**Product**
A vacuum-driven gripper nozzle for a surface-mount placement head.

**Who needs it, and why**
Board assemblers place connectors and shielded parts with no flat top for suction. They need a tool that changes like a nozzle and grips two opposite sides. Each tool is set for one part and stays so for a long run.

**Targets**
- Parts 4 to 11 mm wide, from 4 mm tall, up to 7 g
- Lifted at 3 g, with four times the holding force needed
- Gripped part square to the locating holes within 2°
- Neighbours 3 mm high may stand 3.5 mm from the gripped sides
- Placing force of 10 N on the part's top
- Jaws shut within 50 ms
- Whole tool within a 36 mm circle and 35 mm from the mounting face; under 30 g

**Head interface (fixed)**
- Flat disc, 32 mm across, 1.9 mm thick, held by the head's own suction
- Central port, 1.8 mm
- Two 3 mm locating holes, 24.5 mm apart; gripping is along their line
- Rim notch 2 mm wide, 2.2 mm deep, at 45° to that line
- Code field 3.2 × 4.4 mm, 9.2 mm to the side of centre
- 60 kPa of vacuum at the port: on to grip, vented to release. A leak of 8 l/min is acceptable.
- The head lifts, turns and cushions.

**Environment**
Clean indoor line, light oil allowed. Part-contact surfaces drain static to the head at under 10⁹ ohm.

**Business**
- 500 a year
- Works cost under €180
- We have a precision shop with milling, turning, grinding and wire erosion. Suppliers offer casting, plastic and rubber moulding, metal injection moulding, sheet work, springs, heat treatment and coatings.

## Design

**What 60 kPa has to do**

Lifting 7 g at 3 g takes 0.007 × 9.81 × 4 = 0.27 N, counting its weight. Four times that is 1.1 N. With rubber at a friction of 0.5 on two sides, each side must press with at least 1.1 N. The other load is 10 N of placing force, which I want to keep out of the jaws.

Vacuum is the only supply, so the drive is a single-acting cylinder with a spring to open it. I want a short stroke for speed and height: 1 mm.

**Levers or slides**

Parallel slides would keep the gripping faces flat at every width. But take a guide 8 mm long with the grip 10 mm beyond it. A grip of 1.4 N loads the guide with a couple of 1.75 N at each end. At a friction of 0.15 that costs 0.5 N, a third of the grip. A lever on an oiled 2 mm pin loses under a tenth. I choose levers and accept that their faces are parallel at only one angle. Each tool serves one part, so the fingers can be set to its width.

Both levers could share one pin on the axis. Their links would then stand off to either side, and any tilt of the piston would pull one jaw ahead of the other. With 0.05 mm of play over a 6 mm skirt, links 5.25 mm out would sway the tips by about 0.1 mm. I use two pivots instead, 5.25 mm either side of the axis. Each lever has an arm reaching back to the axis, where both links hang side by side on one yoke pin. Tilt then has almost no effect, and the two levers are identical, set half a turn apart.

The arm is 5.25 mm and the pad's middle is 12.6 mm from the pivot. One millimetre of piston swings each jaw atan(1/5.25) = 10.8°.

**Sizing the bore**

A 14 mm bore gives 154 mm² × 0.06 MPa = 9.2 N. The spring takes 2.3 N with the jaws shut, leaving 6.9 N, or about 3.5 N per link. That makes 18 N mm at each jaw and 18 / 12.6 = 1.4 N at the pad, about 1.3 N after friction. The two pads hold 1.3 N, a factor of 4.7. A 12 mm bore would give 6.8 N, and the same sum ends near 0.9 N, a factor of just over 3. So 14 it is.

A rubber piston ring dragging only 0.05 N per millimetre of its 44 mm circumference would take 2.2 N, a third of the net pull. The piston therefore runs without a ring: ground stainless in a hard-anodised, honed bore, with 0.03 mm of nominal play. It leaks, but the brief allows that.

The spring stands inside the cup of the piston. Between the disc and a piston without a cup, it would add about 5 mm to a tool that already reaches 31.5 mm, and break the 35 mm limit. It is 0.4 mm stainless wire, 12.5 mm free and 6.7 mm fitted, and gives 2 N with the jaws open.

**One chamber, one seal**

Disc and cylinder are one piece of 6061. A separate cylinder would need another sealed joint. The hub is oval, 21.5 × 16.4 mm. Its walls are 1.2 mm where the bore is nearest the outside, and its solid ends take the two M1.6 screws, so no screw pierces the bore. The only seal is a 2 × 0.5 O-ring under the head of the screw that joins piston and yoke.

A floor piece closes the cylinder and carries the body. Its flats key into a channel across the hub and its flange sits in the body's recess. This ties the jaws to the locating holes without a jig. The far side of the piston breathes past the flats.

**Jaws, fingers and the part's top**

The body is 7075, hard enough for pressed pins and a stop screw's tip. Each pivot pin slips through one cheek and is pressed into the other. The pocket's walls guide the levers with 0.08 mm of end play. Fork, arms and neighbouring link keep the links on their pins, so there are no clips.

The finger's gripping face leans 6°, so the pads are parallel after 6° of swing, just over half the stroke. The rest of the stroke takes up rubber and part tolerance. A slot with 2.6 mm of travel and two threads 2.4 mm apart let the finger move out by 5 mm. That grips parts flat from 3.1 to 13.1 mm. A rib keeps the finger square and one screw clamps it.

Placing force goes through a fixed backstop on the body. Its nose, 14 × 1 mm, rests on the part's top about 3 mm behind the gripping tips, and also stops the part from tipping along the jaws.

**Five hundred a year**

An assumed €10,000 mould for the levers, spread over 1,000 a year, adds €10 each in the first year, and the bores would still need reaming. So I mill the levers, fingers, yoke, floor, body and backstop from solid, and turn the disc and piston. Links are laser-cut from hardened strip and their H7 bores finished by wire erosion, and pads are cut from dissipative rubber sheet. The five pivot and linkage pins are standard 2 mm dowels. The backstop's posts are 3 mm dowels, and the screws are catalogue items. The frame is aluminium for mass: its 4.4 cm³ or so in steel would add over 20 g.

There are no cables or hoses. The static path runs from pads and nose through levers, pins, body, floor and disc, so the contact faces of the aluminium pieces are masked from anodising.

**Building it and getting back in**

Link pins go into the levers, and yoke, links and levers are joined into a chain. The chain drops into the body from the tip side and the pivot pins follow. Next come floor, piston, seal and piston screw. The floor's opening stops the yoke from turning while that screw is tightened. Spring and disc go on, and the two cylinder screws are reached through the bores that later hold the backstop's posts. The backstop is clamped by two side screws. The stop screw sets the opening of both jaws, and the fingers are set on a gauge of the part's width.

For service, a finger comes off with one screw. With the backstop out, two screws free the disc, spring and bore.

**Check against the brief**

- Part width 4 to 11 mm: met, 3.1 to 13.1 mm.
- Height from 4 mm: met. At the widest setting the tips reach 3.7 mm past the nose.
- 7 g at 3 g, factor four: met by calculation, 4.7; the friction is to be tested.
- Square within 2°: play in floor, flange, lever bores and finger key adds up to about 1.2° at the outermost setting. That is nominal play only, so 2° isn't shown yet: the worst tolerances still have to be added up, then tested.
- Neighbours at 3.5 mm: met. An open finger needs 2.9 mm.
- 10 N placing force: met. The backstop's bridge sees at most 10 × 17.4 / 4 = 43.5 N mm, or 18 MPa on its 1.6 × 3 mm section; 7075-T6 yields at about 500 MPa.
- Shut within 50 ms: 1 mm at an estimated 30 mm/s is 33 ms; to be tested.
- 36 mm circle: met, 32.5 mm over the body's corners and side screws.
- 35 mm length: met, 31.5 mm with the fingers right out and shut empty.
- Under 30 g: met, about 27 g from the pieces' volumes. The 25 g in the specification is a rounded estimate and a little low.
- Head interface: met, built to the given sizes.
- Leak under 8 l/min: estimated at up to 5; to be tested.
- Static under 10⁹ ohm: to be tested, on each tool.
- €180: not costed, so not shown; the pieces and assembly must be priced before release. Processes without moulds, identical levers and catalogue pins serve it.

The trade-offs are plain. Losing vacuum opens the jaws and drops the part. The pads lie truly flat at one width per setting. The tool has no sprung stroke of its own and depends on the head's cushioning.

design.py (build123d, millimetres) builds the pieces and their assembly, and ends with product, the parts list, where each made piece names the folder of its shop programs. Its other words: bodies: what moves as one, the first standing still; joins: how the copies of a body hold; joints: a tree, each at 0 in the pose drawn; stops: copies that meet at the end of a range; loops: pins that close a linkage; springs: their two ends; order: each copy with the way it comes from, and how far; show: about six seconds of the product at work; stands: false if it is held, hung or bolted down; mounted: what a wall, door or bench holds; part_of: the larger machine; yearly: how many are made in a year; spec: the ratings, loads, sizes and flows of such a product; drives: what moves each axis; tools: tool points with their payload; tolerances: datums, sizes and fits that matter, by piece.

FILE: design.py
"""Vacuum-driven gripper nozzle for an SMT placement head.

Vacuum at the disc's port lifts a cup piston against its spring; a yoke and two links swing the jaw levers shut.
In the tool's own frame Z runs from the disc face to the finger tips, X along the pivot pins and Y the way the jaws open.
A name that ends in _AT is a station on that Z.
"""
import math

from build123d import *


DISC_D, DISC_T, DISC_EDGE = 32, 1.9, 0.1
PORT_D = 1.8
LOCATOR_D, LOCATOR_PITCH = 3, 24.5
NOTCH_W, NOTCH_DEPTH, NOTCH_R, NOTCH_ANGLE = 2, 2.2, 0.55, 45
CODE_W, CODE_H, CODE_R, CODE_XY = 3.2, 4.4, 0.6, (-9.2, 0.5)
CODE_DEPTH, LOCATOR_SINK = 0.3, 4.2  # the countersinks are on the back

# Cylinder: the disc's oval hub
HUB_AT, HUB_R, HUB_END_R, BORE_D = 10.4, 8.2, 2, 14
LAND_AT, SEAT_AT = 1.6, 1.2  # the piston's stop and the spring's seat
RUNOUT_D, RUNOUT_L = 14.3, 0.8  # the hone runs out here
CHANNEL_AT, CHANNEL_W, CHANNEL_EDGE = 9.6, 7, 0.2  # the floor's flats key into it and clock the jaws to the locating holes
HUB_THREAD, HUB_DRILL = 3.4, 4.2

# Screws: the stop screw has a lock nut, and all others a dry locking patch, which can't creep into a running fit
SCREW_D, SCREW_CORE, SCREW_HOLE = 1.6, 1.25, 1.8
SCREW_L, FINGER_SCREW_L, CLAMP_L = 4, 3, 6
PISTON_SCREW_D, PISTON_SCREW_HOLE, PISTON_SCREW_L = 2, 2.1, 4
CLAMP_D, CLAMP_CORE = 3, 2.5
STOP_L, NUT_AF, NUT_T = 4, 3.2, 1
LEAD_IN = 0.3

# Dowel pins 2 p6 (JIS B 1355), and their seats and bearings
PIN_D, PIVOT_L = 2, 30  # the pivot pins' ends stand just proud of the body's sides
LINK_PIN_L, YOKE_PIN_L, PIN_EDGE = 4, 6, 0.15
SLIP_BORE, RUNNING_BORE = 2.02, 2.04
PIN_OVER, PRESS_BAND = 0.01, "H5"  # p6 is 0.006 to 0.012 over size, so a pin is 0.002 to 0.012 tight in its seat

# Body
BODY_AT, BODY_W, BODY_H, BODY_T, BODY_CORNER, BACK_EDGE = 14, 29.5, 15, 5.7, 0.7, 0.3
CROWN_W, CROWN_H, CROWN_R = 13.8, 17.5, 3
PAD_W, PAD_T, FLUTE_R = 11.8, 0.3, 0.5  # a round flute runs down each side of the pad
RECESS_W, RECESS_H, RECESS_R = 24, 12.4, 3
RECESS_DEPTH = 1.3
FLANGE_SCREWS = (18.8, 6)
PIVOT_AT, PIVOT_Y = 17.2, 5.25
PIVOT_RELIEF_D, PIVOT_RELIEF_L = 2.25, 8  # the pin bears only beside the lever
POCKET_AT, POCKET_H, POCKET_R, END_PLAY = 15.1, 15.2, 1.1, 0.08  # its walls guide the levers' lugs
LINKWAY_W, LINKWAY_H = 9.6, 4.8  # room for the arms and their pins
POST_X, POST_BORE = 8.7, 3.1  # the cylinder screws and their key pass through these bores too

# Cylinder floor
PILOT_AT, PILOT_PLAY, ROOF_AT = 8.9, 0.06, 11
LEG_W, LEG_R, EAR_W, FLAT_PLAY = 14.8, 0.3, 3, 0.04
WINDOW_W, WINDOW_H, YOKEWAY_W, HEADWAY_H = 17.2, 4.2, 8, 3.2
FLANGE_T, FLANGE_PLAY = 1, 0.06

# Piston and spring
STROKE, VACUUM_BAR = 1, 0.6
PISTON_L, PISTON_PLAY, ROD_D, ROD_L = 6, 0.03, 3.8, 1
CUP_D, CUP_DEPTH, NEST_DEPTH = 12.6, 5, 0.3
RELIEF_D, SKIRT_LAND, SKIRT_EDGE = 13.8, 2, 0.2
ROD_SEAL_CORD, ROD_SEAL_BORE, ROD_SEAL_DEPTH = 0.5, 3.25, 0.4  # O-ring 2 x 0.5 under the screw's head
SPRING_D, SPRING_WIRE, SPRING_COILS, SPRING_FREE, SPRING_SEAT_D = 5.5, 0.4, 5, 12.5, 5.7

# Linkage: the links lie side by side on the axis, so that a tilt of the piston doesn't sway the jaws
LINK_L, LINK_T, LINK_GAP, EYE_R = 4.2, 1.5, 0.06, 1.7
YOKE_B, YOKE_R, YOKE_END, FORK_W, FORK_DEPTH = 3.8, 0.4, 1.8, 3.3, 3.8

# Jaw lever; Y is measured from the tool's axis
RAIL_AT, RAIL_T, RAIL_W, NECK_W, RAIL_R = 20, 2.5, 13.8, 5.3, 4.5
RAIL_END, RAIL_SHOULDER = 13, 9
RIB_W, RIB_H = 2.8, 0.9
RAIL_START, WING_START, WING_R = 2.7, 5.3, 1.6
LEVER_W, LUG_T, LUG_START, LUG_R, ARM_R = 8.2, 2.5, 3.3, 0.7, 1.6
STOP_XY = (5.3, 7.6)  # one screw, in the lower lever, sets the opening of both jaws
FINGER_SCREWS, FINGER_THREAD, FINGER_DRILL = (9, 11.4), 2.25, 2.8  # the screw takes the outer hole for parts over 8 wide

# Finger: drawn at its innermost setting; slot and second hole move it out by up to 5, so the pads lie flat on parts from 3 to 13 wide
TIP_AT, TIP_Y, TIP_T, GRIP_ANGLE = 31, 3, 0.9, 6
GRIP_L, GRIP_T = 2.4, 0.5  # the rubber pad
FINGER_W, FOOT_T, FOOT_END, KEY_DEPTH, KEY_PLAY = 5.2, 1.3, 10.8, 0.7, 0.06
ROOT_Y, ROOT_R, SLOT_TRAVEL = 4, 0.8, 2.6

# Backstop
BRIDGE_AT, BRIDGE_T, BRIDGE_B, BRIDGE_EYE_D, BRIDGE_R, ARCH_W = 20.8, 3, 1.6, 5, 1.6, 12
NOSE_AT, NOSE_W, NOSE_B, NOSE_R = 27.7, 14, 1, 0.3  # 3 behind the tips when they grip
POST_D, POST_L, POST_OVER, POST_SEAT = 3, 8, 0.005, 2.99  # dowel pins 3 m6, 0.006 to 0.018 tight in their H6 seats

# Worked out from the above
AXIS_Z = DISC_D / 2
BACK_AT = BODY_AT + BODY_T
FLANGE_AT = BODY_AT + RECESS_DEPTH - FLANGE_T
FLATS_W = CHANNEL_W - FLAT_PLAY
POCKET_W = LEVER_W + END_PLAY
ARM_AT = PIVOT_AT + STROKE
YOKE_AT = ARM_AT - LINK_L
PISTON_AT = LAND_AT + STROKE
NEST_AT = PISTON_AT + CUP_DEPTH + NEST_DEPTH
ROD_END = PISTON_L + ROD_L
YOKE_W, YOKE_NECK = YOKE_PIN_L, YOKE_AT - PISTON_AT - ROD_END
SPRING_FITTED = NEST_AT - SEAT_AT
LINK_X = (LINK_GAP + LINK_T) / 2
RIB_AT = RAIL_AT + RAIL_T + RIB_H
GRIP_SLOPE = math.tan(math.radians(GRIP_ANGLE))
BLADE_Y = TIP_Y + GRIP_T
HEEL_Y = BLADE_Y - (TIP_AT - RIB_AT - FOOT_T) * GRIP_SLOPE
JAW_SWING = math.degrees(math.atan2(STROKE, PIVOT_Y))
LINK_SWING = math.degrees(math.asin((math.hypot(PIVOT_Y, STROKE) - PIVOT_Y) / LINK_L))
UP = (Align.CENTER, Align.CENTER, Align.MIN)
DOWN = (Align.CENTER, Align.CENTER, Align.MAX)


def both(x=0, y=0):
    return (x, y), (-x, -y)


def hub_outline():
    with BuildSketch() as oval:
        Rectangle(2 * HUB_R, 2 * HUB_R, rotation=45)
        fillet(oval.vertices().filter_by(lambda v: abs(v.X) < 1), HUB_R)
        fillet(oval.vertices().filter_by(lambda v: abs(v.Y) < 1), HUB_END_R)
    return oval.sketch


def notch_outline():
    with BuildSketch() as notch:
        with PolarLocations(DISC_D / 2, 1, NOTCH_ANGLE):
            RectangleRounded(2 * NOTCH_DEPTH, NOTCH_W, NOTCH_R)
    return notch.sketch


def make_disc():
    """Mounting disc and vacuum cylinder in one. Origin in the middle of the mounting face."""
    with BuildPart() as disc:
        Cylinder(DISC_D / 2, DISC_T, align=UP)
        chamfer(disc.edges().filter_by(GeomType.CIRCLE), DISC_EDGE)
        extrude(hub_outline(), HUB_AT)
        with Locations(Plane.XY.offset(HUB_AT)):
            CounterSinkHole(BORE_D / 2, BORE_D / 2 + LEAD_IN, HUB_AT - LAND_AT, 90)
        with Locations((0, 0, LAND_AT)):
            Cylinder(RUNOUT_D / 2, RUNOUT_L, align=UP, mode=Mode.SUBTRACT)
            Cylinder(SPRING_SEAT_D / 2, LAND_AT - SEAT_AT, align=DOWN, mode=Mode.SUBTRACT)
        Hole(PORT_D / 2)
        with BuildSketch(Plane.YZ):
            wall = CHANNEL_W / 2
            Polygon((0, CHANNEL_AT), (wall, CHANNEL_AT), (wall, HUB_AT - CHANNEL_EDGE), (wall + CHANNEL_EDGE, HUB_AT), (0, HUB_AT), align=None)
            mirror(about=Plane.YZ)
        extrude(amount=DISC_D / 2, both=True, mode=Mode.SUBTRACT)
        with Locations(Plane.XY.offset(CHANNEL_AT)), Locations(*both(POST_X)):
            Cylinder(SCREW_D / 2, HUB_THREAD, align=DOWN, mode=Mode.SUBTRACT)
            Cylinder(SCREW_CORE / 2, HUB_DRILL, align=DOWN, mode=Mode.SUBTRACT)
        with Locations(Plane.XY.offset(DISC_T)), Locations(*both(y=LOCATOR_PITCH / 2)):
            CounterSinkHole(LOCATOR_D / 2, LOCATOR_SINK / 2, DISC_T, 90)
        extrude(notch_outline(), DISC_T, mode=Mode.SUBTRACT)
        with BuildSketch():
            with Locations(CODE_XY):
                RectangleRounded(CODE_W, CODE_H, CODE_R)
        extrude(amount=CODE_DEPTH, mode=Mode.SUBTRACT)
    return disc.part


def pilot_outline():
    with BuildSketch() as pilot:
        Circle((BORE_D - PILOT_PLAY) / 2)
        Rectangle(2 * BORE_D, FLATS_W, mode=Mode.INTERSECT)
    return pilot.sketch


def leg_outline():
    """The floor's legs and, beyond them, the ears for the cylinder screws."""
    with BuildSketch() as legs:
        RectangleRounded(LEG_W, FLATS_W, LEG_R)
        SlotCenterToCenter(2 * POST_X, EAR_W)
        fillet(legs.vertices().filter_by(lambda v: abs(v.X) < POST_X - LEG_R and abs(v.Y) < WINDOW_H / 2), POCKET_R)
    return legs.sketch


def flange_outline():
    with BuildSketch() as flange:
        RectangleRounded(RECESS_W - FLANGE_PLAY, RECESS_H - FLANGE_PLAY, RECESS_R + LEAD_IN)
    return flange.sketch


def window_outline():
    with BuildSketch() as window:
        RectangleRounded(WINDOW_W, WINDOW_H, POCKET_R)
        SlotCenterToCenter(2 * POST_X, HEADWAY_H)
    return window.sketch


def make_cylinder_floor():
    """Origin on the face under the piston. The cylinder breathes past its flats, and the windows let oil at the links."""
    seat, flange = CHANNEL_AT - PILOT_AT, FLANGE_AT - PILOT_AT
    with BuildPart() as floor:
        extrude(pilot_outline(), seat)
        chamfer(floor.edges().group_by(Axis.Z)[0], LEAD_IN)
        extrude(Plane.XY.offset(seat) * leg_outline(), flange - seat)
        extrude(Plane.XY.offset(flange) * flange_outline(), FLANGE_T)
        extrude(Plane.XY.offset(ROOF_AT - PILOT_AT) * window_outline(), flange, mode=Mode.SUBTRACT)
        with BuildSketch():
            RectangleRounded(YOKEWAY_W, WINDOW_H, POCKET_R)
        extrude(amount=flange, mode=Mode.SUBTRACT)
        with GridLocations(*FLANGE_SCREWS, 2, 2):
            Hole(SCREW_HOLE / 2)
        with Locations(*both(POST_X)):
            Hole(SCREW_HOLE / 2)
    return floor.part


def body_outline():
    rise = (CROWN_H - BODY_H) / 2
    run = math.sqrt(2 * CROWN_R * rise - rise**2)
    with BuildSketch() as outline:
        with BuildLine():
            Polyline((BODY_W / 2, 0), (BODY_W / 2, BODY_H / 2 - BODY_CORNER), (BODY_W / 2 - BODY_CORNER, BODY_H / 2), (CROWN_W / 2 + run, BODY_H / 2))
            RadiusArc((CROWN_W / 2 + run, BODY_H / 2), (CROWN_W / 2, CROWN_H / 2), CROWN_R)
            Line((CROWN_W / 2, CROWN_H / 2), (0, CROWN_H / 2))
            mirror(about=Plane.YZ)
            mirror(about=Plane.XZ)
        make_face()
    return outline.sketch


def pocket_outline():
    with BuildSketch() as pocket:
        RectangleRounded(POCKET_W, POCKET_H, POCKET_R)
        RectangleRounded(LINKWAY_W, LINKWAY_H, POCKET_R)
    return pocket.sketch


def make_body():
    """Origin in the middle of the front face. A pivot pin slips through the +X cheek and is pressed into the other."""
    pivot = PIVOT_AT - BODY_AT
    with BuildPart() as body:
        extrude(body_outline(), BODY_T)
        chamfer(body.edges().group_by(Axis.Z)[-1], BACK_EDGE)
        Box(PAD_W + FLUTE_R, CROWN_H, PAD_T, align=DOWN)
        with BuildSketch(Plane.XZ):
            with Locations((0, -PAD_T)), Locations(*both(PAD_W / 2 + FLUTE_R)):
                Circle(FLUTE_R)
        extrude(amount=CROWN_H, both=True, mode=Mode.SUBTRACT)
        with BuildSketch(Plane.XY.offset(RECESS_DEPTH)):
            RectangleRounded(RECESS_W, RECESS_H, RECESS_R)
        extrude(amount=-BODY_T, mode=Mode.SUBTRACT)
        with BuildSketch(Plane.XY.offset(LEAD_IN)):
            RectangleRounded(RECESS_W, RECESS_H, RECESS_R)
        extrude(amount=-(LEAD_IN + PAD_T), taper=-45, mode=Mode.SUBTRACT)
        extrude(Plane.XY.offset(POCKET_AT - BODY_AT) * pocket_outline(), BODY_T, mode=Mode.SUBTRACT)
        chamfer(body.faces().sort_by(Axis.Z)[-1].inner_wires()[0].edges(), LEAD_IN)
        with GridLocations(*FLANGE_SCREWS, 2, 2):
            Hole(SCREW_D / 2)
        with Locations(Plane.XY.offset(BODY_T)), Locations(*both(POST_X)):
            CounterSinkHole(POST_BORE / 2, POST_BORE / 2 + LEAD_IN, BODY_T, 90)
        for side, land in ((1, SLIP_BORE), (-1, PIN_D)):
            with Locations(Plane((side * BODY_W / 2, 0, pivot), (0, 1, 0), (side, 0, 0))):
                Cylinder(CLAMP_D / 2, BODY_W / 2 - POST_X, align=DOWN, mode=Mode.SUBTRACT)
                with Locations(*both(PIVOT_Y)):
                    CounterBoreHole(land / 2, PIVOT_RELIEF_D / 2, PIVOT_RELIEF_L, BODY_W / 2)
    return body.part


def make_piston():
    """Origin at the rim of the cup."""
    nest = CUP_DEPTH + NEST_DEPTH
    with BuildPart() as piston:
        Cylinder((BORE_D - PISTON_PLAY) / 2, PISTON_L, align=UP)
        chamfer(piston.edges().filter_by(GeomType.CIRCLE), SKIRT_EDGE)
        Cylinder(ROD_D / 2, ROD_END, align=UP)
        chamfer(piston.edges().group_by(Axis.Z)[-1], SKIRT_EDGE)
        with BuildSketch(Plane.XY.offset(SKIRT_LAND)):
            Circle(BORE_D / 2)
            Circle(RELIEF_D / 2, mode=Mode.SUBTRACT)
        extrude(amount=PISTON_L - 2 * SKIRT_LAND, mode=Mode.SUBTRACT)
        Cylinder(CUP_D / 2, CUP_DEPTH, align=UP, mode=Mode.SUBTRACT)
        Cylinder(SPRING_SEAT_D / 2, nest, align=UP, mode=Mode.SUBTRACT)
        Cylinder(ROD_SEAL_BORE / 2, nest + ROD_SEAL_DEPTH, align=UP, mode=Mode.SUBTRACT)
        Hole(PISTON_SCREW_HOLE / 2)
    return piston.part


def make_return_spring():
    with BuildPart() as spring:
        Cylinder(SPRING_D / 2, SPRING_FITTED, align=UP)
        Hole(SPRING_D / 2 - SPRING_WIRE)
    return spring.part


def make_yoke():
    """Origin on the axis of its pin. The fork holds both links."""
    with BuildPart() as yoke:
        with BuildSketch(Plane.XY.offset(-YOKE_NECK)):
            RectangleRounded(YOKE_W, YOKE_B, YOKE_R)
        extrude(amount=YOKE_NECK + YOKE_END)
        with Locations((0, 0, YOKE_END)):
            Box(FORK_W, 2 * YOKE_B, FORK_DEPTH, align=DOWN, mode=Mode.SUBTRACT)
        Hole(PISTON_SCREW_D / 2)
        with Locations(Plane.YZ.offset(YOKE_W / 2)):
            CounterSinkHole(PIN_D / 2, PIN_D / 2 + PIN_EDGE, YOKE_W, 90)
    return yoke.part


def make_link():
    with BuildPart() as link:
        with BuildSketch():
            SlotCenterToCenter(LINK_L, 2 * EYE_R)
            with Locations(*both(LINK_L / 2)):
                Circle(RUNNING_BORE / 2, mode=Mode.SUBTRACT)
        extrude(amount=LINK_T)
    return link.part


def rail_outline():
    """The lever's rail seen along the tool's axis, about its pivot."""
    with BuildSketch() as rail:
        with BuildLine():
            Polyline((0, RAIL_START), (LEVER_W / 2, RAIL_START), (LEVER_W / 2, WING_START), (RAIL_W / 2, WING_START), (RAIL_W / 2, RAIL_SHOULDER))
            RadiusArc((RAIL_W / 2, RAIL_SHOULDER), (NECK_W / 2, RAIL_END), RAIL_R)
            Line((NECK_W / 2, RAIL_END), (0, RAIL_END))
            mirror(about=Plane.YZ)
        make_face()
        fillet(rail.vertices().group_by(Axis.Y)[1].sort_by(Axis.X)[1:3], WING_R)
    return Pos(0, -PIVOT_Y) * rail.sketch


def lug_outline(side, start):
    """A lug seen along the tool's axis, about the pivot. Its outer corner is rounded to clear the pocket's."""
    with BuildSketch() as lug:
        with Locations((side * (LEVER_W - LUG_T) / 2, EYE_R)):
            Rectangle(LUG_T, PIVOT_Y + EYE_R - start, align=(Align.CENTER, Align.MAX))
        fillet(lug.vertices().sort_by_distance((side * LEVER_W, EYE_R, 0))[0], LUG_R)
    return lug.sketch


def arm_outline():
    """Lug and arm seen along the pivot: across the sketch is Y, up is Z."""
    root, back = RAIL_START - PIVOT_Y, RAIL_AT + RAIL_T - PIVOT_AT
    with BuildSketch() as arm:
        with Locations((-PIVOT_Y / 2, STROKE / 2)):
            SlotCenterToCenter(math.hypot(PIVOT_Y, STROKE), 2 * EYE_R, rotation=-JAW_SWING)
        Polygon((EYE_R, 0), (EYE_R, back), (root, back), (root, STROKE + EYE_R), (-PIVOT_Y, STROKE + EYE_R), (-PIVOT_Y, STROKE), align=None)
        fillet(arm.vertices().sort_by_distance((root, STROKE + EYE_R, 0))[0], ARM_R)
    return arm.sketch


def make_jaw_lever():
    """Origin on its pivot. The rail's rib guides the finger; the longer lug is the arm that the link pulls."""
    front, back = RAIL_AT - PIVOT_AT, RAIL_AT + RAIL_T - PIVOT_AT
    with BuildPart() as lever:
        extrude(Plane.YZ * arm_outline(), LEVER_W, both=True)
        extrude(lug_outline(1, -2 * EYE_R) + lug_outline(-1, LUG_START), BODY_T, both=True, mode=Mode.INTERSECT)
        extrude(Plane.XY.offset(front) * rail_outline(), RAIL_T, dir=(0, 0, 1))
        with Locations((0, RAIL_START - PIVOT_Y, back)):
            Box(RIB_W, RAIL_END - RAIL_START, RIB_H, align=(Align.CENTER, Align.MIN, Align.MIN))
        with Locations(Plane.YZ.offset(LEVER_W / 2), Plane.ZY.offset(LEVER_W / 2)):
            CounterSinkHole(RUNNING_BORE / 2, PIN_D / 2 + PIN_EDGE, LEVER_W / 2, 90)
        with Locations(Plane.YZ.offset(LEVER_W / 2)), Locations((-PIVOT_Y, STROKE)):
            CounterSinkHole(PIN_D / 2, PIN_D / 2 + PIN_EDGE, LEVER_W / 2, 90)
        with Locations((STOP_XY[0], STOP_XY[1] - PIVOT_Y)):
            Hole(SCREW_D / 2)
        with Locations(*[(0, y - PIVOT_Y, back + RIB_H) for y in FINGER_SCREWS]):
            Cylinder(SCREW_D / 2, FINGER_THREAD, align=DOWN, mode=Mode.SUBTRACT)
            Cylinder(SCREW_CORE / 2, FINGER_DRILL, align=DOWN, mode=Mode.SUBTRACT)
    return lever.part


def finger_outline():
    """The finger seen from the side: across the sketch is Y, up is Z."""
    tip = TIP_AT - RIB_AT
    with BuildSketch() as side:
        Polygon((HEEL_Y, FOOT_T), (HEEL_Y, -KEY_DEPTH), (FOOT_END, -KEY_DEPTH), (FOOT_END, FOOT_T), (ROOT_Y, FOOT_T), (BLADE_Y + TIP_T, tip), (BLADE_Y, tip), align=None)
        fillet(side.vertices().sort_by_distance((ROOT_Y, FOOT_T, 0))[0], ROOT_R)
    return side.sketch


def finger_slot():
    with BuildSketch() as slot:
        with Locations((0, FINGER_SCREWS[0] - SLOT_TRAVEL / 2)):
            SlotCenterToCenter(SLOT_TRAVEL, SCREW_HOLE, rotation=90)
    return slot.sketch


def make_finger():
    """Origin where the plane of the rib's top meets the tool's axis. The keyway keeps it square, and one screw clamps it."""
    with BuildPart() as finger:
        extrude(Plane.YZ * finger_outline(), FINGER_W / 2, both=True)
        Box(RIB_W + KEY_PLAY, 2 * RAIL_END, KEY_DEPTH, align=DOWN, mode=Mode.SUBTRACT)
        extrude(finger_slot(), FOOT_T, mode=Mode.SUBTRACT)
    return finger.part


def make_grip_pad():
    """Origin in the middle of the bonded face's edge at the finger's tip."""
    with BuildPart() as pad:
        Box(FINGER_W, GRIP_L, GRIP_T, align=(Align.CENTER, Align.MAX, Align.MIN))
    return pad.part


def bridge_outline():
    with BuildSketch() as bridge:
        Rectangle(2 * POST_X, BRIDGE_B)
        with Locations(*both(POST_X)):
            Circle(BRIDGE_EYE_D / 2)
        fillet(bridge.vertices().filter_by(lambda v: abs(v.X) < POST_X and abs(v.Y) > BRIDGE_B / 4), BRIDGE_R)
    return bridge.sketch


def make_backstop():
    """Origin on the plane of its feet, which stand on the body. The nose rests on the part's top and presses it onto the board."""
    arch = BRIDGE_AT - BACK_AT
    with BuildPart() as backstop:
        extrude(bridge_outline(), arch + BRIDGE_T)
        with BuildSketch():
            RectangleRounded(NOSE_W, NOSE_B, NOSE_R)
        extrude(amount=NOSE_AT - BACK_AT)
        Box(ARCH_W, BRIDGE_EYE_D, arch, align=UP, mode=Mode.SUBTRACT)
        with Locations(Plane.YX), Locations(*both(y=POST_X)):
            CounterSinkHole(POST_SEAT / 2, POST_D / 2 + LEAD_IN, arch + BRIDGE_T, 90)
    return backstop.part


def cap_screw(d, length, head_d, key):
    with BuildPart() as screw:
        Cylinder(head_d / 2, d, align=UP)
        Cylinder(d / 2, length, align=DOWN)
        chamfer(screw.edges().group_by(Axis.Z)[0] + screw.edges().group_by(Axis.Z)[-1], d / 10)
        with BuildSketch(Plane.XY.offset(d)):
            RegularPolygon(key / 2, 6, major_radius=False)
        extrude(amount=-0.55 * d, mode=Mode.SUBTRACT)
    return screw.part


def set_screw(d, length, key):
    with BuildPart() as screw:
        Cylinder(d / 2, length, align=DOWN)
        chamfer(screw.edges().filter_by(GeomType.CIRCLE), 0.12 * d)
        with BuildSketch():
            RegularPolygon(key / 2, 6, major_radius=False)
        extrude(amount=-1.5, mode=Mode.SUBTRACT)
    return screw.part


def dowel(d, length):
    with BuildPart() as pin:
        Cylinder(d / 2, length, align=UP)
        chamfer(pin.edges().filter_by(GeomType.CIRCLE), d / 10)
    return pin.part


def o_ring(bore, cord):
    with BuildPart() as ring:
        Torus((bore + cord) / 2, cord / 2)
    return ring.part


def make_lock_nut():
    with BuildPart() as nut:
        with BuildSketch():
            RegularPolygon(NUT_AF / 2, 6, major_radius=False)
            Circle(SCREW_D / 2, mode=Mode.SUBTRACT)
        extrude(amount=NUT_T)
    return nut.part


TOOL = Location((0, 0, AXIS_Z), (-90, 0, 0))
SIDES = [TOOL * Rot(0, 0, 180), TOOL]
ALONG_X, TO_DISC, ON_BLADE = Rot(0, 90, 0), Rot(180, 0, 0), Rot(90 - GRIP_ANGLE, 0, 0)


def at(station, x=0, y=0, frame=TOOL):
    return frame * Pos(x, y, station)


def point(station, x=0, y=0, frame=TOOL):
    return [round(v, 3) for v in at(station, x, y, frame).position]


if __name__ == "__main__":
    jaw_lever, finger, grip_pad, link = make_jaw_lever(), make_finger(), make_grip_pad(), make_link()
    screw, finger_screw = cap_screw(SCREW_D, SCREW_L, 3, 1.5), cap_screw(SCREW_D, FINGER_SCREW_L, 3, 1.5)
    clamp_screw = set_screw(CLAMP_D, CLAMP_L, 1.5)
    pivot_pin, link_pin, yoke_pin = (dowel(PIN_D + PIN_OVER, length) for length in (PIVOT_L, LINK_PIN_L, YOKE_PIN_L))
    post = dowel(POST_D + POST_OVER, POST_L)
    assembly = Compound(children=[
        at(0) * make_disc(),  # Disc-1
        at(PILOT_AT) * make_cylinder_floor(),  # Cylinder floor-1
        *[at(ROOF_AT, POST_X, 0, side) * screw for side in SIDES],  # Cylinder screw
        *[at(FLANGE_AT) * place * TO_DISC * screw for place in GridLocations(*FLANGE_SCREWS, 2, 2)],  # Flange screw
        at(BODY_AT) * make_body(),  # Body-1
        at(SEAT_AT) * make_return_spring(),  # Return spring-1
        at(PISTON_AT) * make_piston(),  # Piston-1
        at(NEST_AT + ROD_SEAL_DEPTH / 2) * o_ring(PISTON_SCREW_D, ROD_SEAL_CORD),  # Rod seal-1
        at(NEST_AT) * TO_DISC * cap_screw(PISTON_SCREW_D, PISTON_SCREW_L, 3.8, 1.5),  # Piston screw-1
        at(YOKE_AT) * make_yoke(),  # Yoke-1
        at(YOKE_AT, -YOKE_PIN_L / 2) * ALONG_X * yoke_pin,  # Yoke pin-1
        *[at(YOKE_AT + LINK_L / 2, LINK_GAP / 2, 0, side) * ALONG_X * link for side in SIDES],  # Link
        *[at(ARM_AT, LEVER_W / 2 - LINK_PIN_L, 0, side) * ALONG_X * link_pin for side in SIDES],  # Link pin
        *[at(PIVOT_AT, 0, PIVOT_Y, side) * jaw_lever for side in SIDES],  # Jaw lever
        *[at(PIVOT_AT, -PIVOT_L / 2, PIVOT_Y, side) * ALONG_X * pivot_pin for side in SIDES],  # Pivot pin
        at(BACK_AT + STOP_L, *STOP_XY) * set_screw(SCREW_D, STOP_L, 0.7),  # Stop screw-1
        at(RAIL_AT + RAIL_T, *STOP_XY) * Rot(0, 0, 30) * make_lock_nut(),  # Lock nut-1
        *[at(RIB_AT, 0, 0, side) * finger for side in SIDES],  # Finger
        *[at(TIP_AT, 0, BLADE_Y, side) * ON_BLADE * grip_pad for side in SIDES],  # Grip pad
        *[at(RIB_AT + FOOT_T, 0, FINGER_SCREWS[0], side) * finger_screw for side in SIDES],  # Finger screw
        at(BACK_AT) * make_backstop(),  # Backstop-1
        *[at(BRIDGE_AT + BRIDGE_T - POST_L, POST_X, 0, side) * post for side in SIDES],  # Backstop post
        *[at(PIVOT_AT, POST_X + POST_D / 2 + CLAMP_L, 0, side) * ALONG_X * clamp_screw for side in SIDES],  # Side screw
    ])

FRONT, BEHIND, LEFT, RIGHT = [0, -1, 0], [0, 1, 0], [-1, 0, 0], [1, 0, 0]
ANODISED, BLACKENED = "#222929 anodised", "blackened steel"
ALUMINIUM, HARD_ALUMINIUM = "aluminium 6061-T6", "aluminium 7075-T6"
DOWEL = {"material": "hardened steel, 60 HRC", "finish": "ground steel"}
FINE, CHAIN, FIT = "ISO 2768-fH", 0.02, 0.01

product = {
    "name": "Vacuum-driven SMT gripper nozzle",
    "yearly": 500,
    "part_of": "SMT placement head",
    "stands": False,
    "mounted": ["Disc-1"],
    # Earthing: the anodising is masked off all threads, pin seats, mating faces, the spring's seat, the nose's tip and the locating holes.
    # Pads and nose thus drain through levers, pins, body, floor and disc into the head's locating pins; each tool is tested to under 1e9 ohm.
    "pieces": {
        "Disc": {"folder": "disc", "material": ALUMINIUM, "finish": ANODISED},
        "Cylinder floor": {"folder": "cylinder_floor", "material": ALUMINIUM, "finish": ANODISED},
        "Body": {"folder": "body", "material": HARD_ALUMINIUM, "finish": ANODISED},  # hard enough for the stop screw's tip and the pressed pins
        "Backstop": {"folder": "backstop", "material": HARD_ALUMINIUM, "finish": ANODISED},
        "Piston": {"folder": "piston", "material": "stainless steel 303", "finish": "stainless steel"},
        "Return spring": {"folder": "return_spring", "material": "stainless steel 304", "finish": "stainless steel"},
        "Yoke": {"folder": "yoke", "material": "alloy steel 42CrMo4", "finish": BLACKENED},
        "Link": {"folder": "link", "material": "spring steel", "finish": BLACKENED},
        "Jaw lever": {"folder": "jaw_lever", "material": "alloy steel 42CrMo4", "finish": BLACKENED},
        "Finger": {"folder": "finger", "material": "tool steel O1", "finish": BLACKENED},
        "Grip pad": {"folder": "grip_pad", "material": "rubber NBR", "finish": "black rubber"},  # a dissipative grade of 70 Shore A, on a conductive adhesive
        "Cylinder screw": {"bought": "ISO4762 M1.6x4", "finish": BLACKENED},
        "Flange screw": {"bought": "ISO4762 M1.6x4", "finish": BLACKENED},
        "Finger screw": {"bought": "ISO4762 M1.6x3", "finish": BLACKENED},
        "Piston screw": {"bought": "ISO4762 M2x4", "finish": BLACKENED},
        "Side screw": {"bought": "ISO4026 M3x6", "finish": BLACKENED},
        "Stop screw": {"bought": "ISO4026 M1.6x4", "finish": BLACKENED},
        "Lock nut": {"bought": "ISO4035 M1.6", "finish": BLACKENED},
        "Pivot pin": {"bought": "hardened dowel pin 2 p6 x 30, steel, JIS B 1355", **DOWEL, "grams": 0.74},
        "Yoke pin": {"bought": "hardened dowel pin 2 p6 x 6, steel, JIS B 1355", **DOWEL, "grams": 0.15},
        "Link pin": {"bought": "hardened dowel pin 2 p6 x 4, steel, JIS B 1355", **DOWEL, "grams": 0.1},
        "Backstop post": {"bought": "hardened dowel pin 3 m6 x 8, steel, ISO 8734", **DOWEL, "grams": 0.44},
        "Rod seal": {"bought": "ORING 2x0.5", "material": "rubber NBR"},
    },
    "bodies": {
        "frame": ["Disc-1"],
        "piston": ["Piston-1", "Rod seal-1", "Piston screw-1", "Yoke-1", "Yoke pin-1"],
        "upper link": ["Link-1"],
        "lower link": ["Link-2"],
        "upper jaw": ["Jaw lever-1", "Link pin-1", "Finger-1", "Grip pad-1", "Finger screw-1"],
        "lower jaw": ["Jaw lever-2", "Link pin-2", "Finger-2", "Grip pad-2", "Finger screw-2", "Stop screw-1", "Lock nut-1"],
    },
    "joins": [
        ["Yoke pin-1", "Yoke-1", "press"],
        ["Link pin-1", "Jaw lever-1", "press"], ["Link pin-2", "Jaw lever-2", "press"],
        ["Pivot pin-1", "Body-1", "press"], ["Pivot pin-2", "Body-1", "press"],
        ["Backstop post-1", "Backstop-1", "press"], ["Backstop post-2", "Backstop-1", "press"],
        ["Grip pad-1", "Finger-1", "glue"], ["Grip pad-2", "Finger-2", "glue"],
    ],
    "joints": [
        {"name": "piston", "type": "slide", "on": "frame", "moves": "piston", "at": point(PISTON_AT + PISTON_L / 2), "axis": FRONT, "range": [0, STROKE]},
        {"name": "upper jaw", "type": "hinge", "on": "frame", "moves": "upper jaw", "at": point(PIVOT_AT, 0, PIVOT_Y, SIDES[0]), "axis": LEFT, "range": [0, round(JAW_SWING, 1)]},
        {"name": "lower jaw", "type": "hinge", "on": "frame", "moves": "lower jaw", "at": point(PIVOT_AT, 0, PIVOT_Y, SIDES[1]), "axis": RIGHT, "range": [0, round(JAW_SWING, 1)]},
        {"name": "upper link", "type": "hinge", "on": "piston", "moves": "upper link", "at": point(YOKE_AT, LINK_X, 0, SIDES[0]), "axis": LEFT, "range": [0, round(LINK_SWING, 1)]},
        {"name": "lower link", "type": "hinge", "on": "piston", "moves": "lower link", "at": point(YOKE_AT, LINK_X, 0, SIDES[1]), "axis": RIGHT, "range": [0, round(LINK_SWING, 1)]},
    ],
    "loops": [
        {"between": ["upper link", "upper jaw"], "at": point(ARM_AT, LINK_X, 0, SIDES[0]), "axis": LEFT},
        {"between": ["lower link", "lower jaw"], "at": point(ARM_AT, LINK_X, 0, SIDES[1]), "axis": RIGHT},
    ],
    # The lengths from piston to jaws add up to +-0.15 at worst. The crown stays 0.3 off the floor, a part is gripped
    # at 0.55 of the stroke, and the empty pads stop 0.9 apart.
    "stops": [
        {"joint": "piston", "at": STROKE, "between": ["Piston-1", "Disc-1"]},
        {"joint": "piston", "at": 0, "between": ["Stop screw-1", "Body-1"]},
    ],
    "springs": [{"copy": "Return spring-1", "from": ["frame", point(SEAT_AT)], "to": ["piston", point(NEST_AT)]}],
    # Supply: 0.6 bar of vacuum from the head's switching valve, through the port; the ringless skirt leaks up to 5 l/min. The tool has no electrics.
    # 9.2 N on the bore less the spring's 2.3 N shut and 2 N open; the stroke takes about 30 ms.
    "drives": [{"joint": "piston", "by": ["Disc-1", "Piston-1"], "rated": 6.9, "peak": 7.2, "speed": 30, "brake": False}],
    "tools": [{"on": "Grip pad-1", "at": point(TIP_AT - GRIP_L / 2, 0, TIP_Y, SIDES[0]), "payload_kg": 0.007}],
    "order": [
        {"put": ["Body-1"]},
        # An anvil stops each link pin at its height
        {"group": "upper lever", "steps": [{"put": ["Jaw lever-1"]}, {"put": ["Link pin-1"], "from": LEFT, "travel": 6}]},
        {"group": "lower lever", "steps": [{"put": ["Jaw lever-2"]}, {"put": ["Link pin-2"], "from": RIGHT, "travel": 6}]},
        {"group": "linkage", "steps": [
            {"put": ["Yoke-1"]},
            {"put": ["Link-1"], "from": BEHIND, "travel": 6},
            {"put": ["Link-2"], "from": BEHIND, "travel": 10},
            {"put": ["Yoke pin-1"], "from": RIGHT, "travel": 8},
            {"put": ["@upper lever"], "from": LEFT, "travel": 12},
            {"put": ["@lower lever"], "from": RIGHT, "travel": 16},
        ]},
        {"put": ["@linkage"], "from": BEHIND, "travel": 12},  # gripped by the rails; the pocket's walls then keep the levers on the links
        {"put": ["Pivot pin-1"], "from": RIGHT, "travel": 32},
        {"put": ["Pivot pin-2"], "from": RIGHT, "travel": 32},
        {"put": ["Cylinder floor-1"], "from": FRONT, "travel": 8},
        {"put": ["Flange screw-1", "Flange screw-2", "Flange screw-3", "Flange screw-4"], "from": FRONT, "travel": 12},
        {"put": ["Piston-1"], "from": FRONT, "travel": 8},
        {"put": ["Rod seal-1"], "from": FRONT, "travel": 8},
        {"put": ["Piston screw-1"], "from": FRONT, "travel": 12},  # the floor's window holds the yoke against the key
        {"put": ["Return spring-1"], "from": FRONT, "travel": 8},
        {"put": ["Disc-1"], "from": FRONT, "travel": 12},
        {"put": ["Cylinder screw-1", "Cylinder screw-2"], "from": BEHIND, "travel": 20},
        {"group": "backstop", "steps": [{"put": ["Backstop-1"]}, {"put": ["Backstop post-1", "Backstop post-2"], "from": FRONT, "travel": 6}]},
        {"put": ["@backstop"], "from": BEHIND, "travel": 10},
        {"put": ["Side screw-1"], "from": LEFT, "travel": 6},
        {"put": ["Side screw-2"], "from": RIGHT, "travel": 6},
        {"put": ["Stop screw-1"], "from": BEHIND, "travel": 12},
        {"put": ["Lock nut-1"], "from": BEHIND, "travel": 10},
        {"group": "upper finger", "steps": [{"put": ["Finger-1"]}, {"put": ["Grip pad-1"], "from": [0, 0, -1], "travel": 4}]},
        {"group": "lower finger", "steps": [{"put": ["Finger-2"]}, {"put": ["Grip pad-2"], "from": [0, 0, 1], "travel": 4}]},
        {"put": ["@upper finger"], "from": BEHIND, "travel": 10},
        {"put": ["@lower finger"], "from": BEHIND, "travel": 10},
        {"put": ["Finger screw-1", "Finger screw-2"], "from": BEHIND, "travel": 14},  # the fingers are set on a gauge of the part's width
    ],
    "show": [
        {"move": {"piston": STROKE}, "seconds": 1.2},
        {"move": {"piston": STROKE}, "seconds": 0.8},
        {"move": {"piston": 0}, "seconds": 1.2},
        {"move": {"piston": STROKE}, "seconds": 0.5},
        {"move": {"piston": 0}, "seconds": 0.5},
        {"move": {"piston": STROKE}, "seconds": 0.5},
        {"move": {"piston": STROKE}, "seconds": 0.8},
        {"move": {"piston": 0}, "seconds": 0.5},
    ],
    "spec": {
        "grams": 25,
        # 18 N mm at each jaw is 1.4 N at the pad, and 1.3 after friction. At a friction of 0.5 the rubber holds 1.3 N; 7 g lifted at 3 g asks 0.27.
        "work": [{"drive": "piston", "by": "fluid", "out": "upper jaw", "travel": round(JAW_SWING, 1), "newtons": 18, "rated": round(VACUUM_BAR / 10 * math.pi * BORE_D**2 / 4, 1)}],
        # The passage ends in the cup; the room under the piston breathes past the flats of the floor
        "flows": [{"of": "air", "bar": -VACUUM_BAR, "in": point(SEAT_AT / 4), "out": point(PISTON_AT + CUP_DEPTH / 2, (CUP_D + SPRING_D) / 4), "bore": PORT_D}],
        "loads": [{"on": "Backstop-1", "newtons": 10, "way": FRONT, "at": point(NOSE_AT)}],  # pressing a part onto the board; the head cushions that stroke
    },
    # CHAIN holds the lengths between piston and jaws, FIT the faces that key or guide; all sizes hold after coating
    "tolerances": {
        "Disc": {"general": FINE, "datums": [[0, HUB_R, 0], [0, BORE_D / 2, PISTON_L]], "features": [
            *[{"at": [0, y, DISC_T / 2], "size": "H7", "position": 0.05} for y in (LOCATOR_PITCH / 2, -LOCATOR_PITCH / 2)],
            {"at": [0, BORE_D / 2, PISTON_L], "size": "H6", "ra": 0.2},
            {"at": [CUP_D / 2, 0, LAND_AT], "place": CHAIN}, {"at": [POST_X, EAR_W / 2, CHANNEL_AT], "place": CHAIN},
            *[{"at": [BORE_D / 2, y, CHANNEL_AT + LEAD_IN], "place": FIT} for y in (CHANNEL_W / 2, -CHANNEL_W / 2)]]},
        "Cylinder floor": {"general": FINE, "datums": [[0, RECESS_H / 3, FLANGE_AT + FLANGE_T - PILOT_AT], [(BORE_D - PILOT_PLAY) / 2, 0, 1.5 * LEAD_IN]], "features": [
            {"at": [(BORE_D - PILOT_PLAY) / 2, 0, 1.5 * LEAD_IN], "size": "h8"},
            {"at": [LEG_W / 2, 0, CHANNEL_AT - PILOT_AT], "place": CHAIN},
            *[{"at": [0, y, ROOF_AT - PILOT_AT], "place": FIT} for y in (FLATS_W / 2, -FLATS_W / 2)],
            *[{"at": [*xy, FLANGE_AT + FLANGE_T / 2 - PILOT_AT], "place": FIT} for xy in both((RECESS_W - FLANGE_PLAY) / 2) + both(y=(RECESS_H - FLANGE_PLAY) / 2)]]},
        "Body": {"general": FINE, "datums": [[CROWN_W / 2, RECESS_H / 3, RECESS_DEPTH]], "features": [
            *[{"at": [way * (POCKET_W / 2 + 1), y, PIVOT_AT - BODY_AT], "size": band, "position": 2 * CHAIN} for way, band in ((1, "H6"), (-1, PRESS_BAND)) for y in (PIVOT_Y, -PIVOT_Y)],
            *[{"at": [*xy, RECESS_DEPTH / 2], "place": FIT} for xy in both(RECESS_W / 2) + both(y=RECESS_H / 2)],
            *[{"at": [x, y, BODY_T - 1], "place": FIT} for x in (POCKET_W / 2, -POCKET_W / 2) for y in (PIVOT_Y, -PIVOT_Y)],
            *[{"at": [x, 0, BODY_T - LEAD_IN * 2], "size": "H8", "position": 0.04} for x in (POST_X, -POST_X)]]},
        "Piston": {"general": FINE, "datums": [[0, PISTON_SCREW_HOLE / 2 + LEAD_IN, ROD_END]], "features": [
            *[{"at": [(BORE_D - PISTON_PLAY) / 2, 0, z], "size": "h5", "ra": 0.4} for z in (SKIRT_LAND / 2, PISTON_L - SKIRT_LAND / 2)],
            {"at": [CUP_D / 2 + SKIRT_EDGE, 0, 0], "place": CHAIN},
            *[{"at": [x, 0, NEST_AT - PISTON_AT + z], "place": CHAIN} for x, z in (((SPRING_D - SPRING_WIRE) / 2, 0), ((PISTON_SCREW_D + ROD_SEAL_CORD) / 2, ROD_SEAL_DEPTH))]]},
        "Yoke": {"general": FINE, "datums": [[PISTON_SCREW_D, 0, -YOKE_NECK]], "features": [
            {"at": [x, 0, 0], "size": PRESS_BAND, "position": 2 * CHAIN} for x in ((YOKE_W + FORK_W) / 4, -(YOKE_W + FORK_W) / 4)]},
        "Link": {"general": FINE, "datums": [[0, 0, 0], [-LINK_L / 2, 0, LINK_T / 2]], "features": [
            {"at": [-LINK_L / 2, 0, LINK_T / 2], "size": "H7"}, {"at": [LINK_L / 2, 0, LINK_T / 2], "size": "H7", "position": 2 * CHAIN}]},
        "Jaw lever": {"general": FINE, "datums": [[LEVER_W / 2, -PIVOT_Y / 2, STROKE], [(LEVER_W - LUG_T) / 2, 0, 0]], "features": [
            *[{"at": [x, 0, 0], "size": "H7"} for x in ((LEVER_W - LUG_T) / 2, (LUG_T - LEVER_W) / 2)],
            {"at": [(LEVER_W - LUG_T) / 2, -PIVOT_Y, STROKE], "size": PRESS_BAND, "position": 2 * CHAIN},
            {"at": [-LEVER_W / 2, 0, EYE_R], "place": 2 * FIT}, {"at": [LEVER_W / 2 - LUG_T, -PIVOT_Y / 2, STROKE], "place": 2 * FIT},
            *[{"at": [x, 0, RIB_AT - PIVOT_AT - RIB_H / 2], "place": FIT} for x in (RIB_W / 2, -RIB_W / 2)]]},
        "Finger": {"general": FINE, "datums": [[0, ROOT_Y, 0]], "features": [
            {"at": [x, FINGER_SCREWS[0], -KEY_DEPTH / 2], "place": FIT} for x in ((RIB_W + KEY_PLAY) / 2, -(RIB_W + KEY_PLAY) / 2)]},
        "Backstop": {"general": FINE, "datums": [[POST_X, BRIDGE_EYE_D / 2 - LEAD_IN, 0]], "features": [
            *[{"at": [x, 0, BRIDGE_T / 2], "size": "H6", "position": 0.04} for x in (POST_X, -POST_X)],
            {"at": [0, 0, NOSE_AT - BACK_AT], "place": CHAIN}]},
    },
}
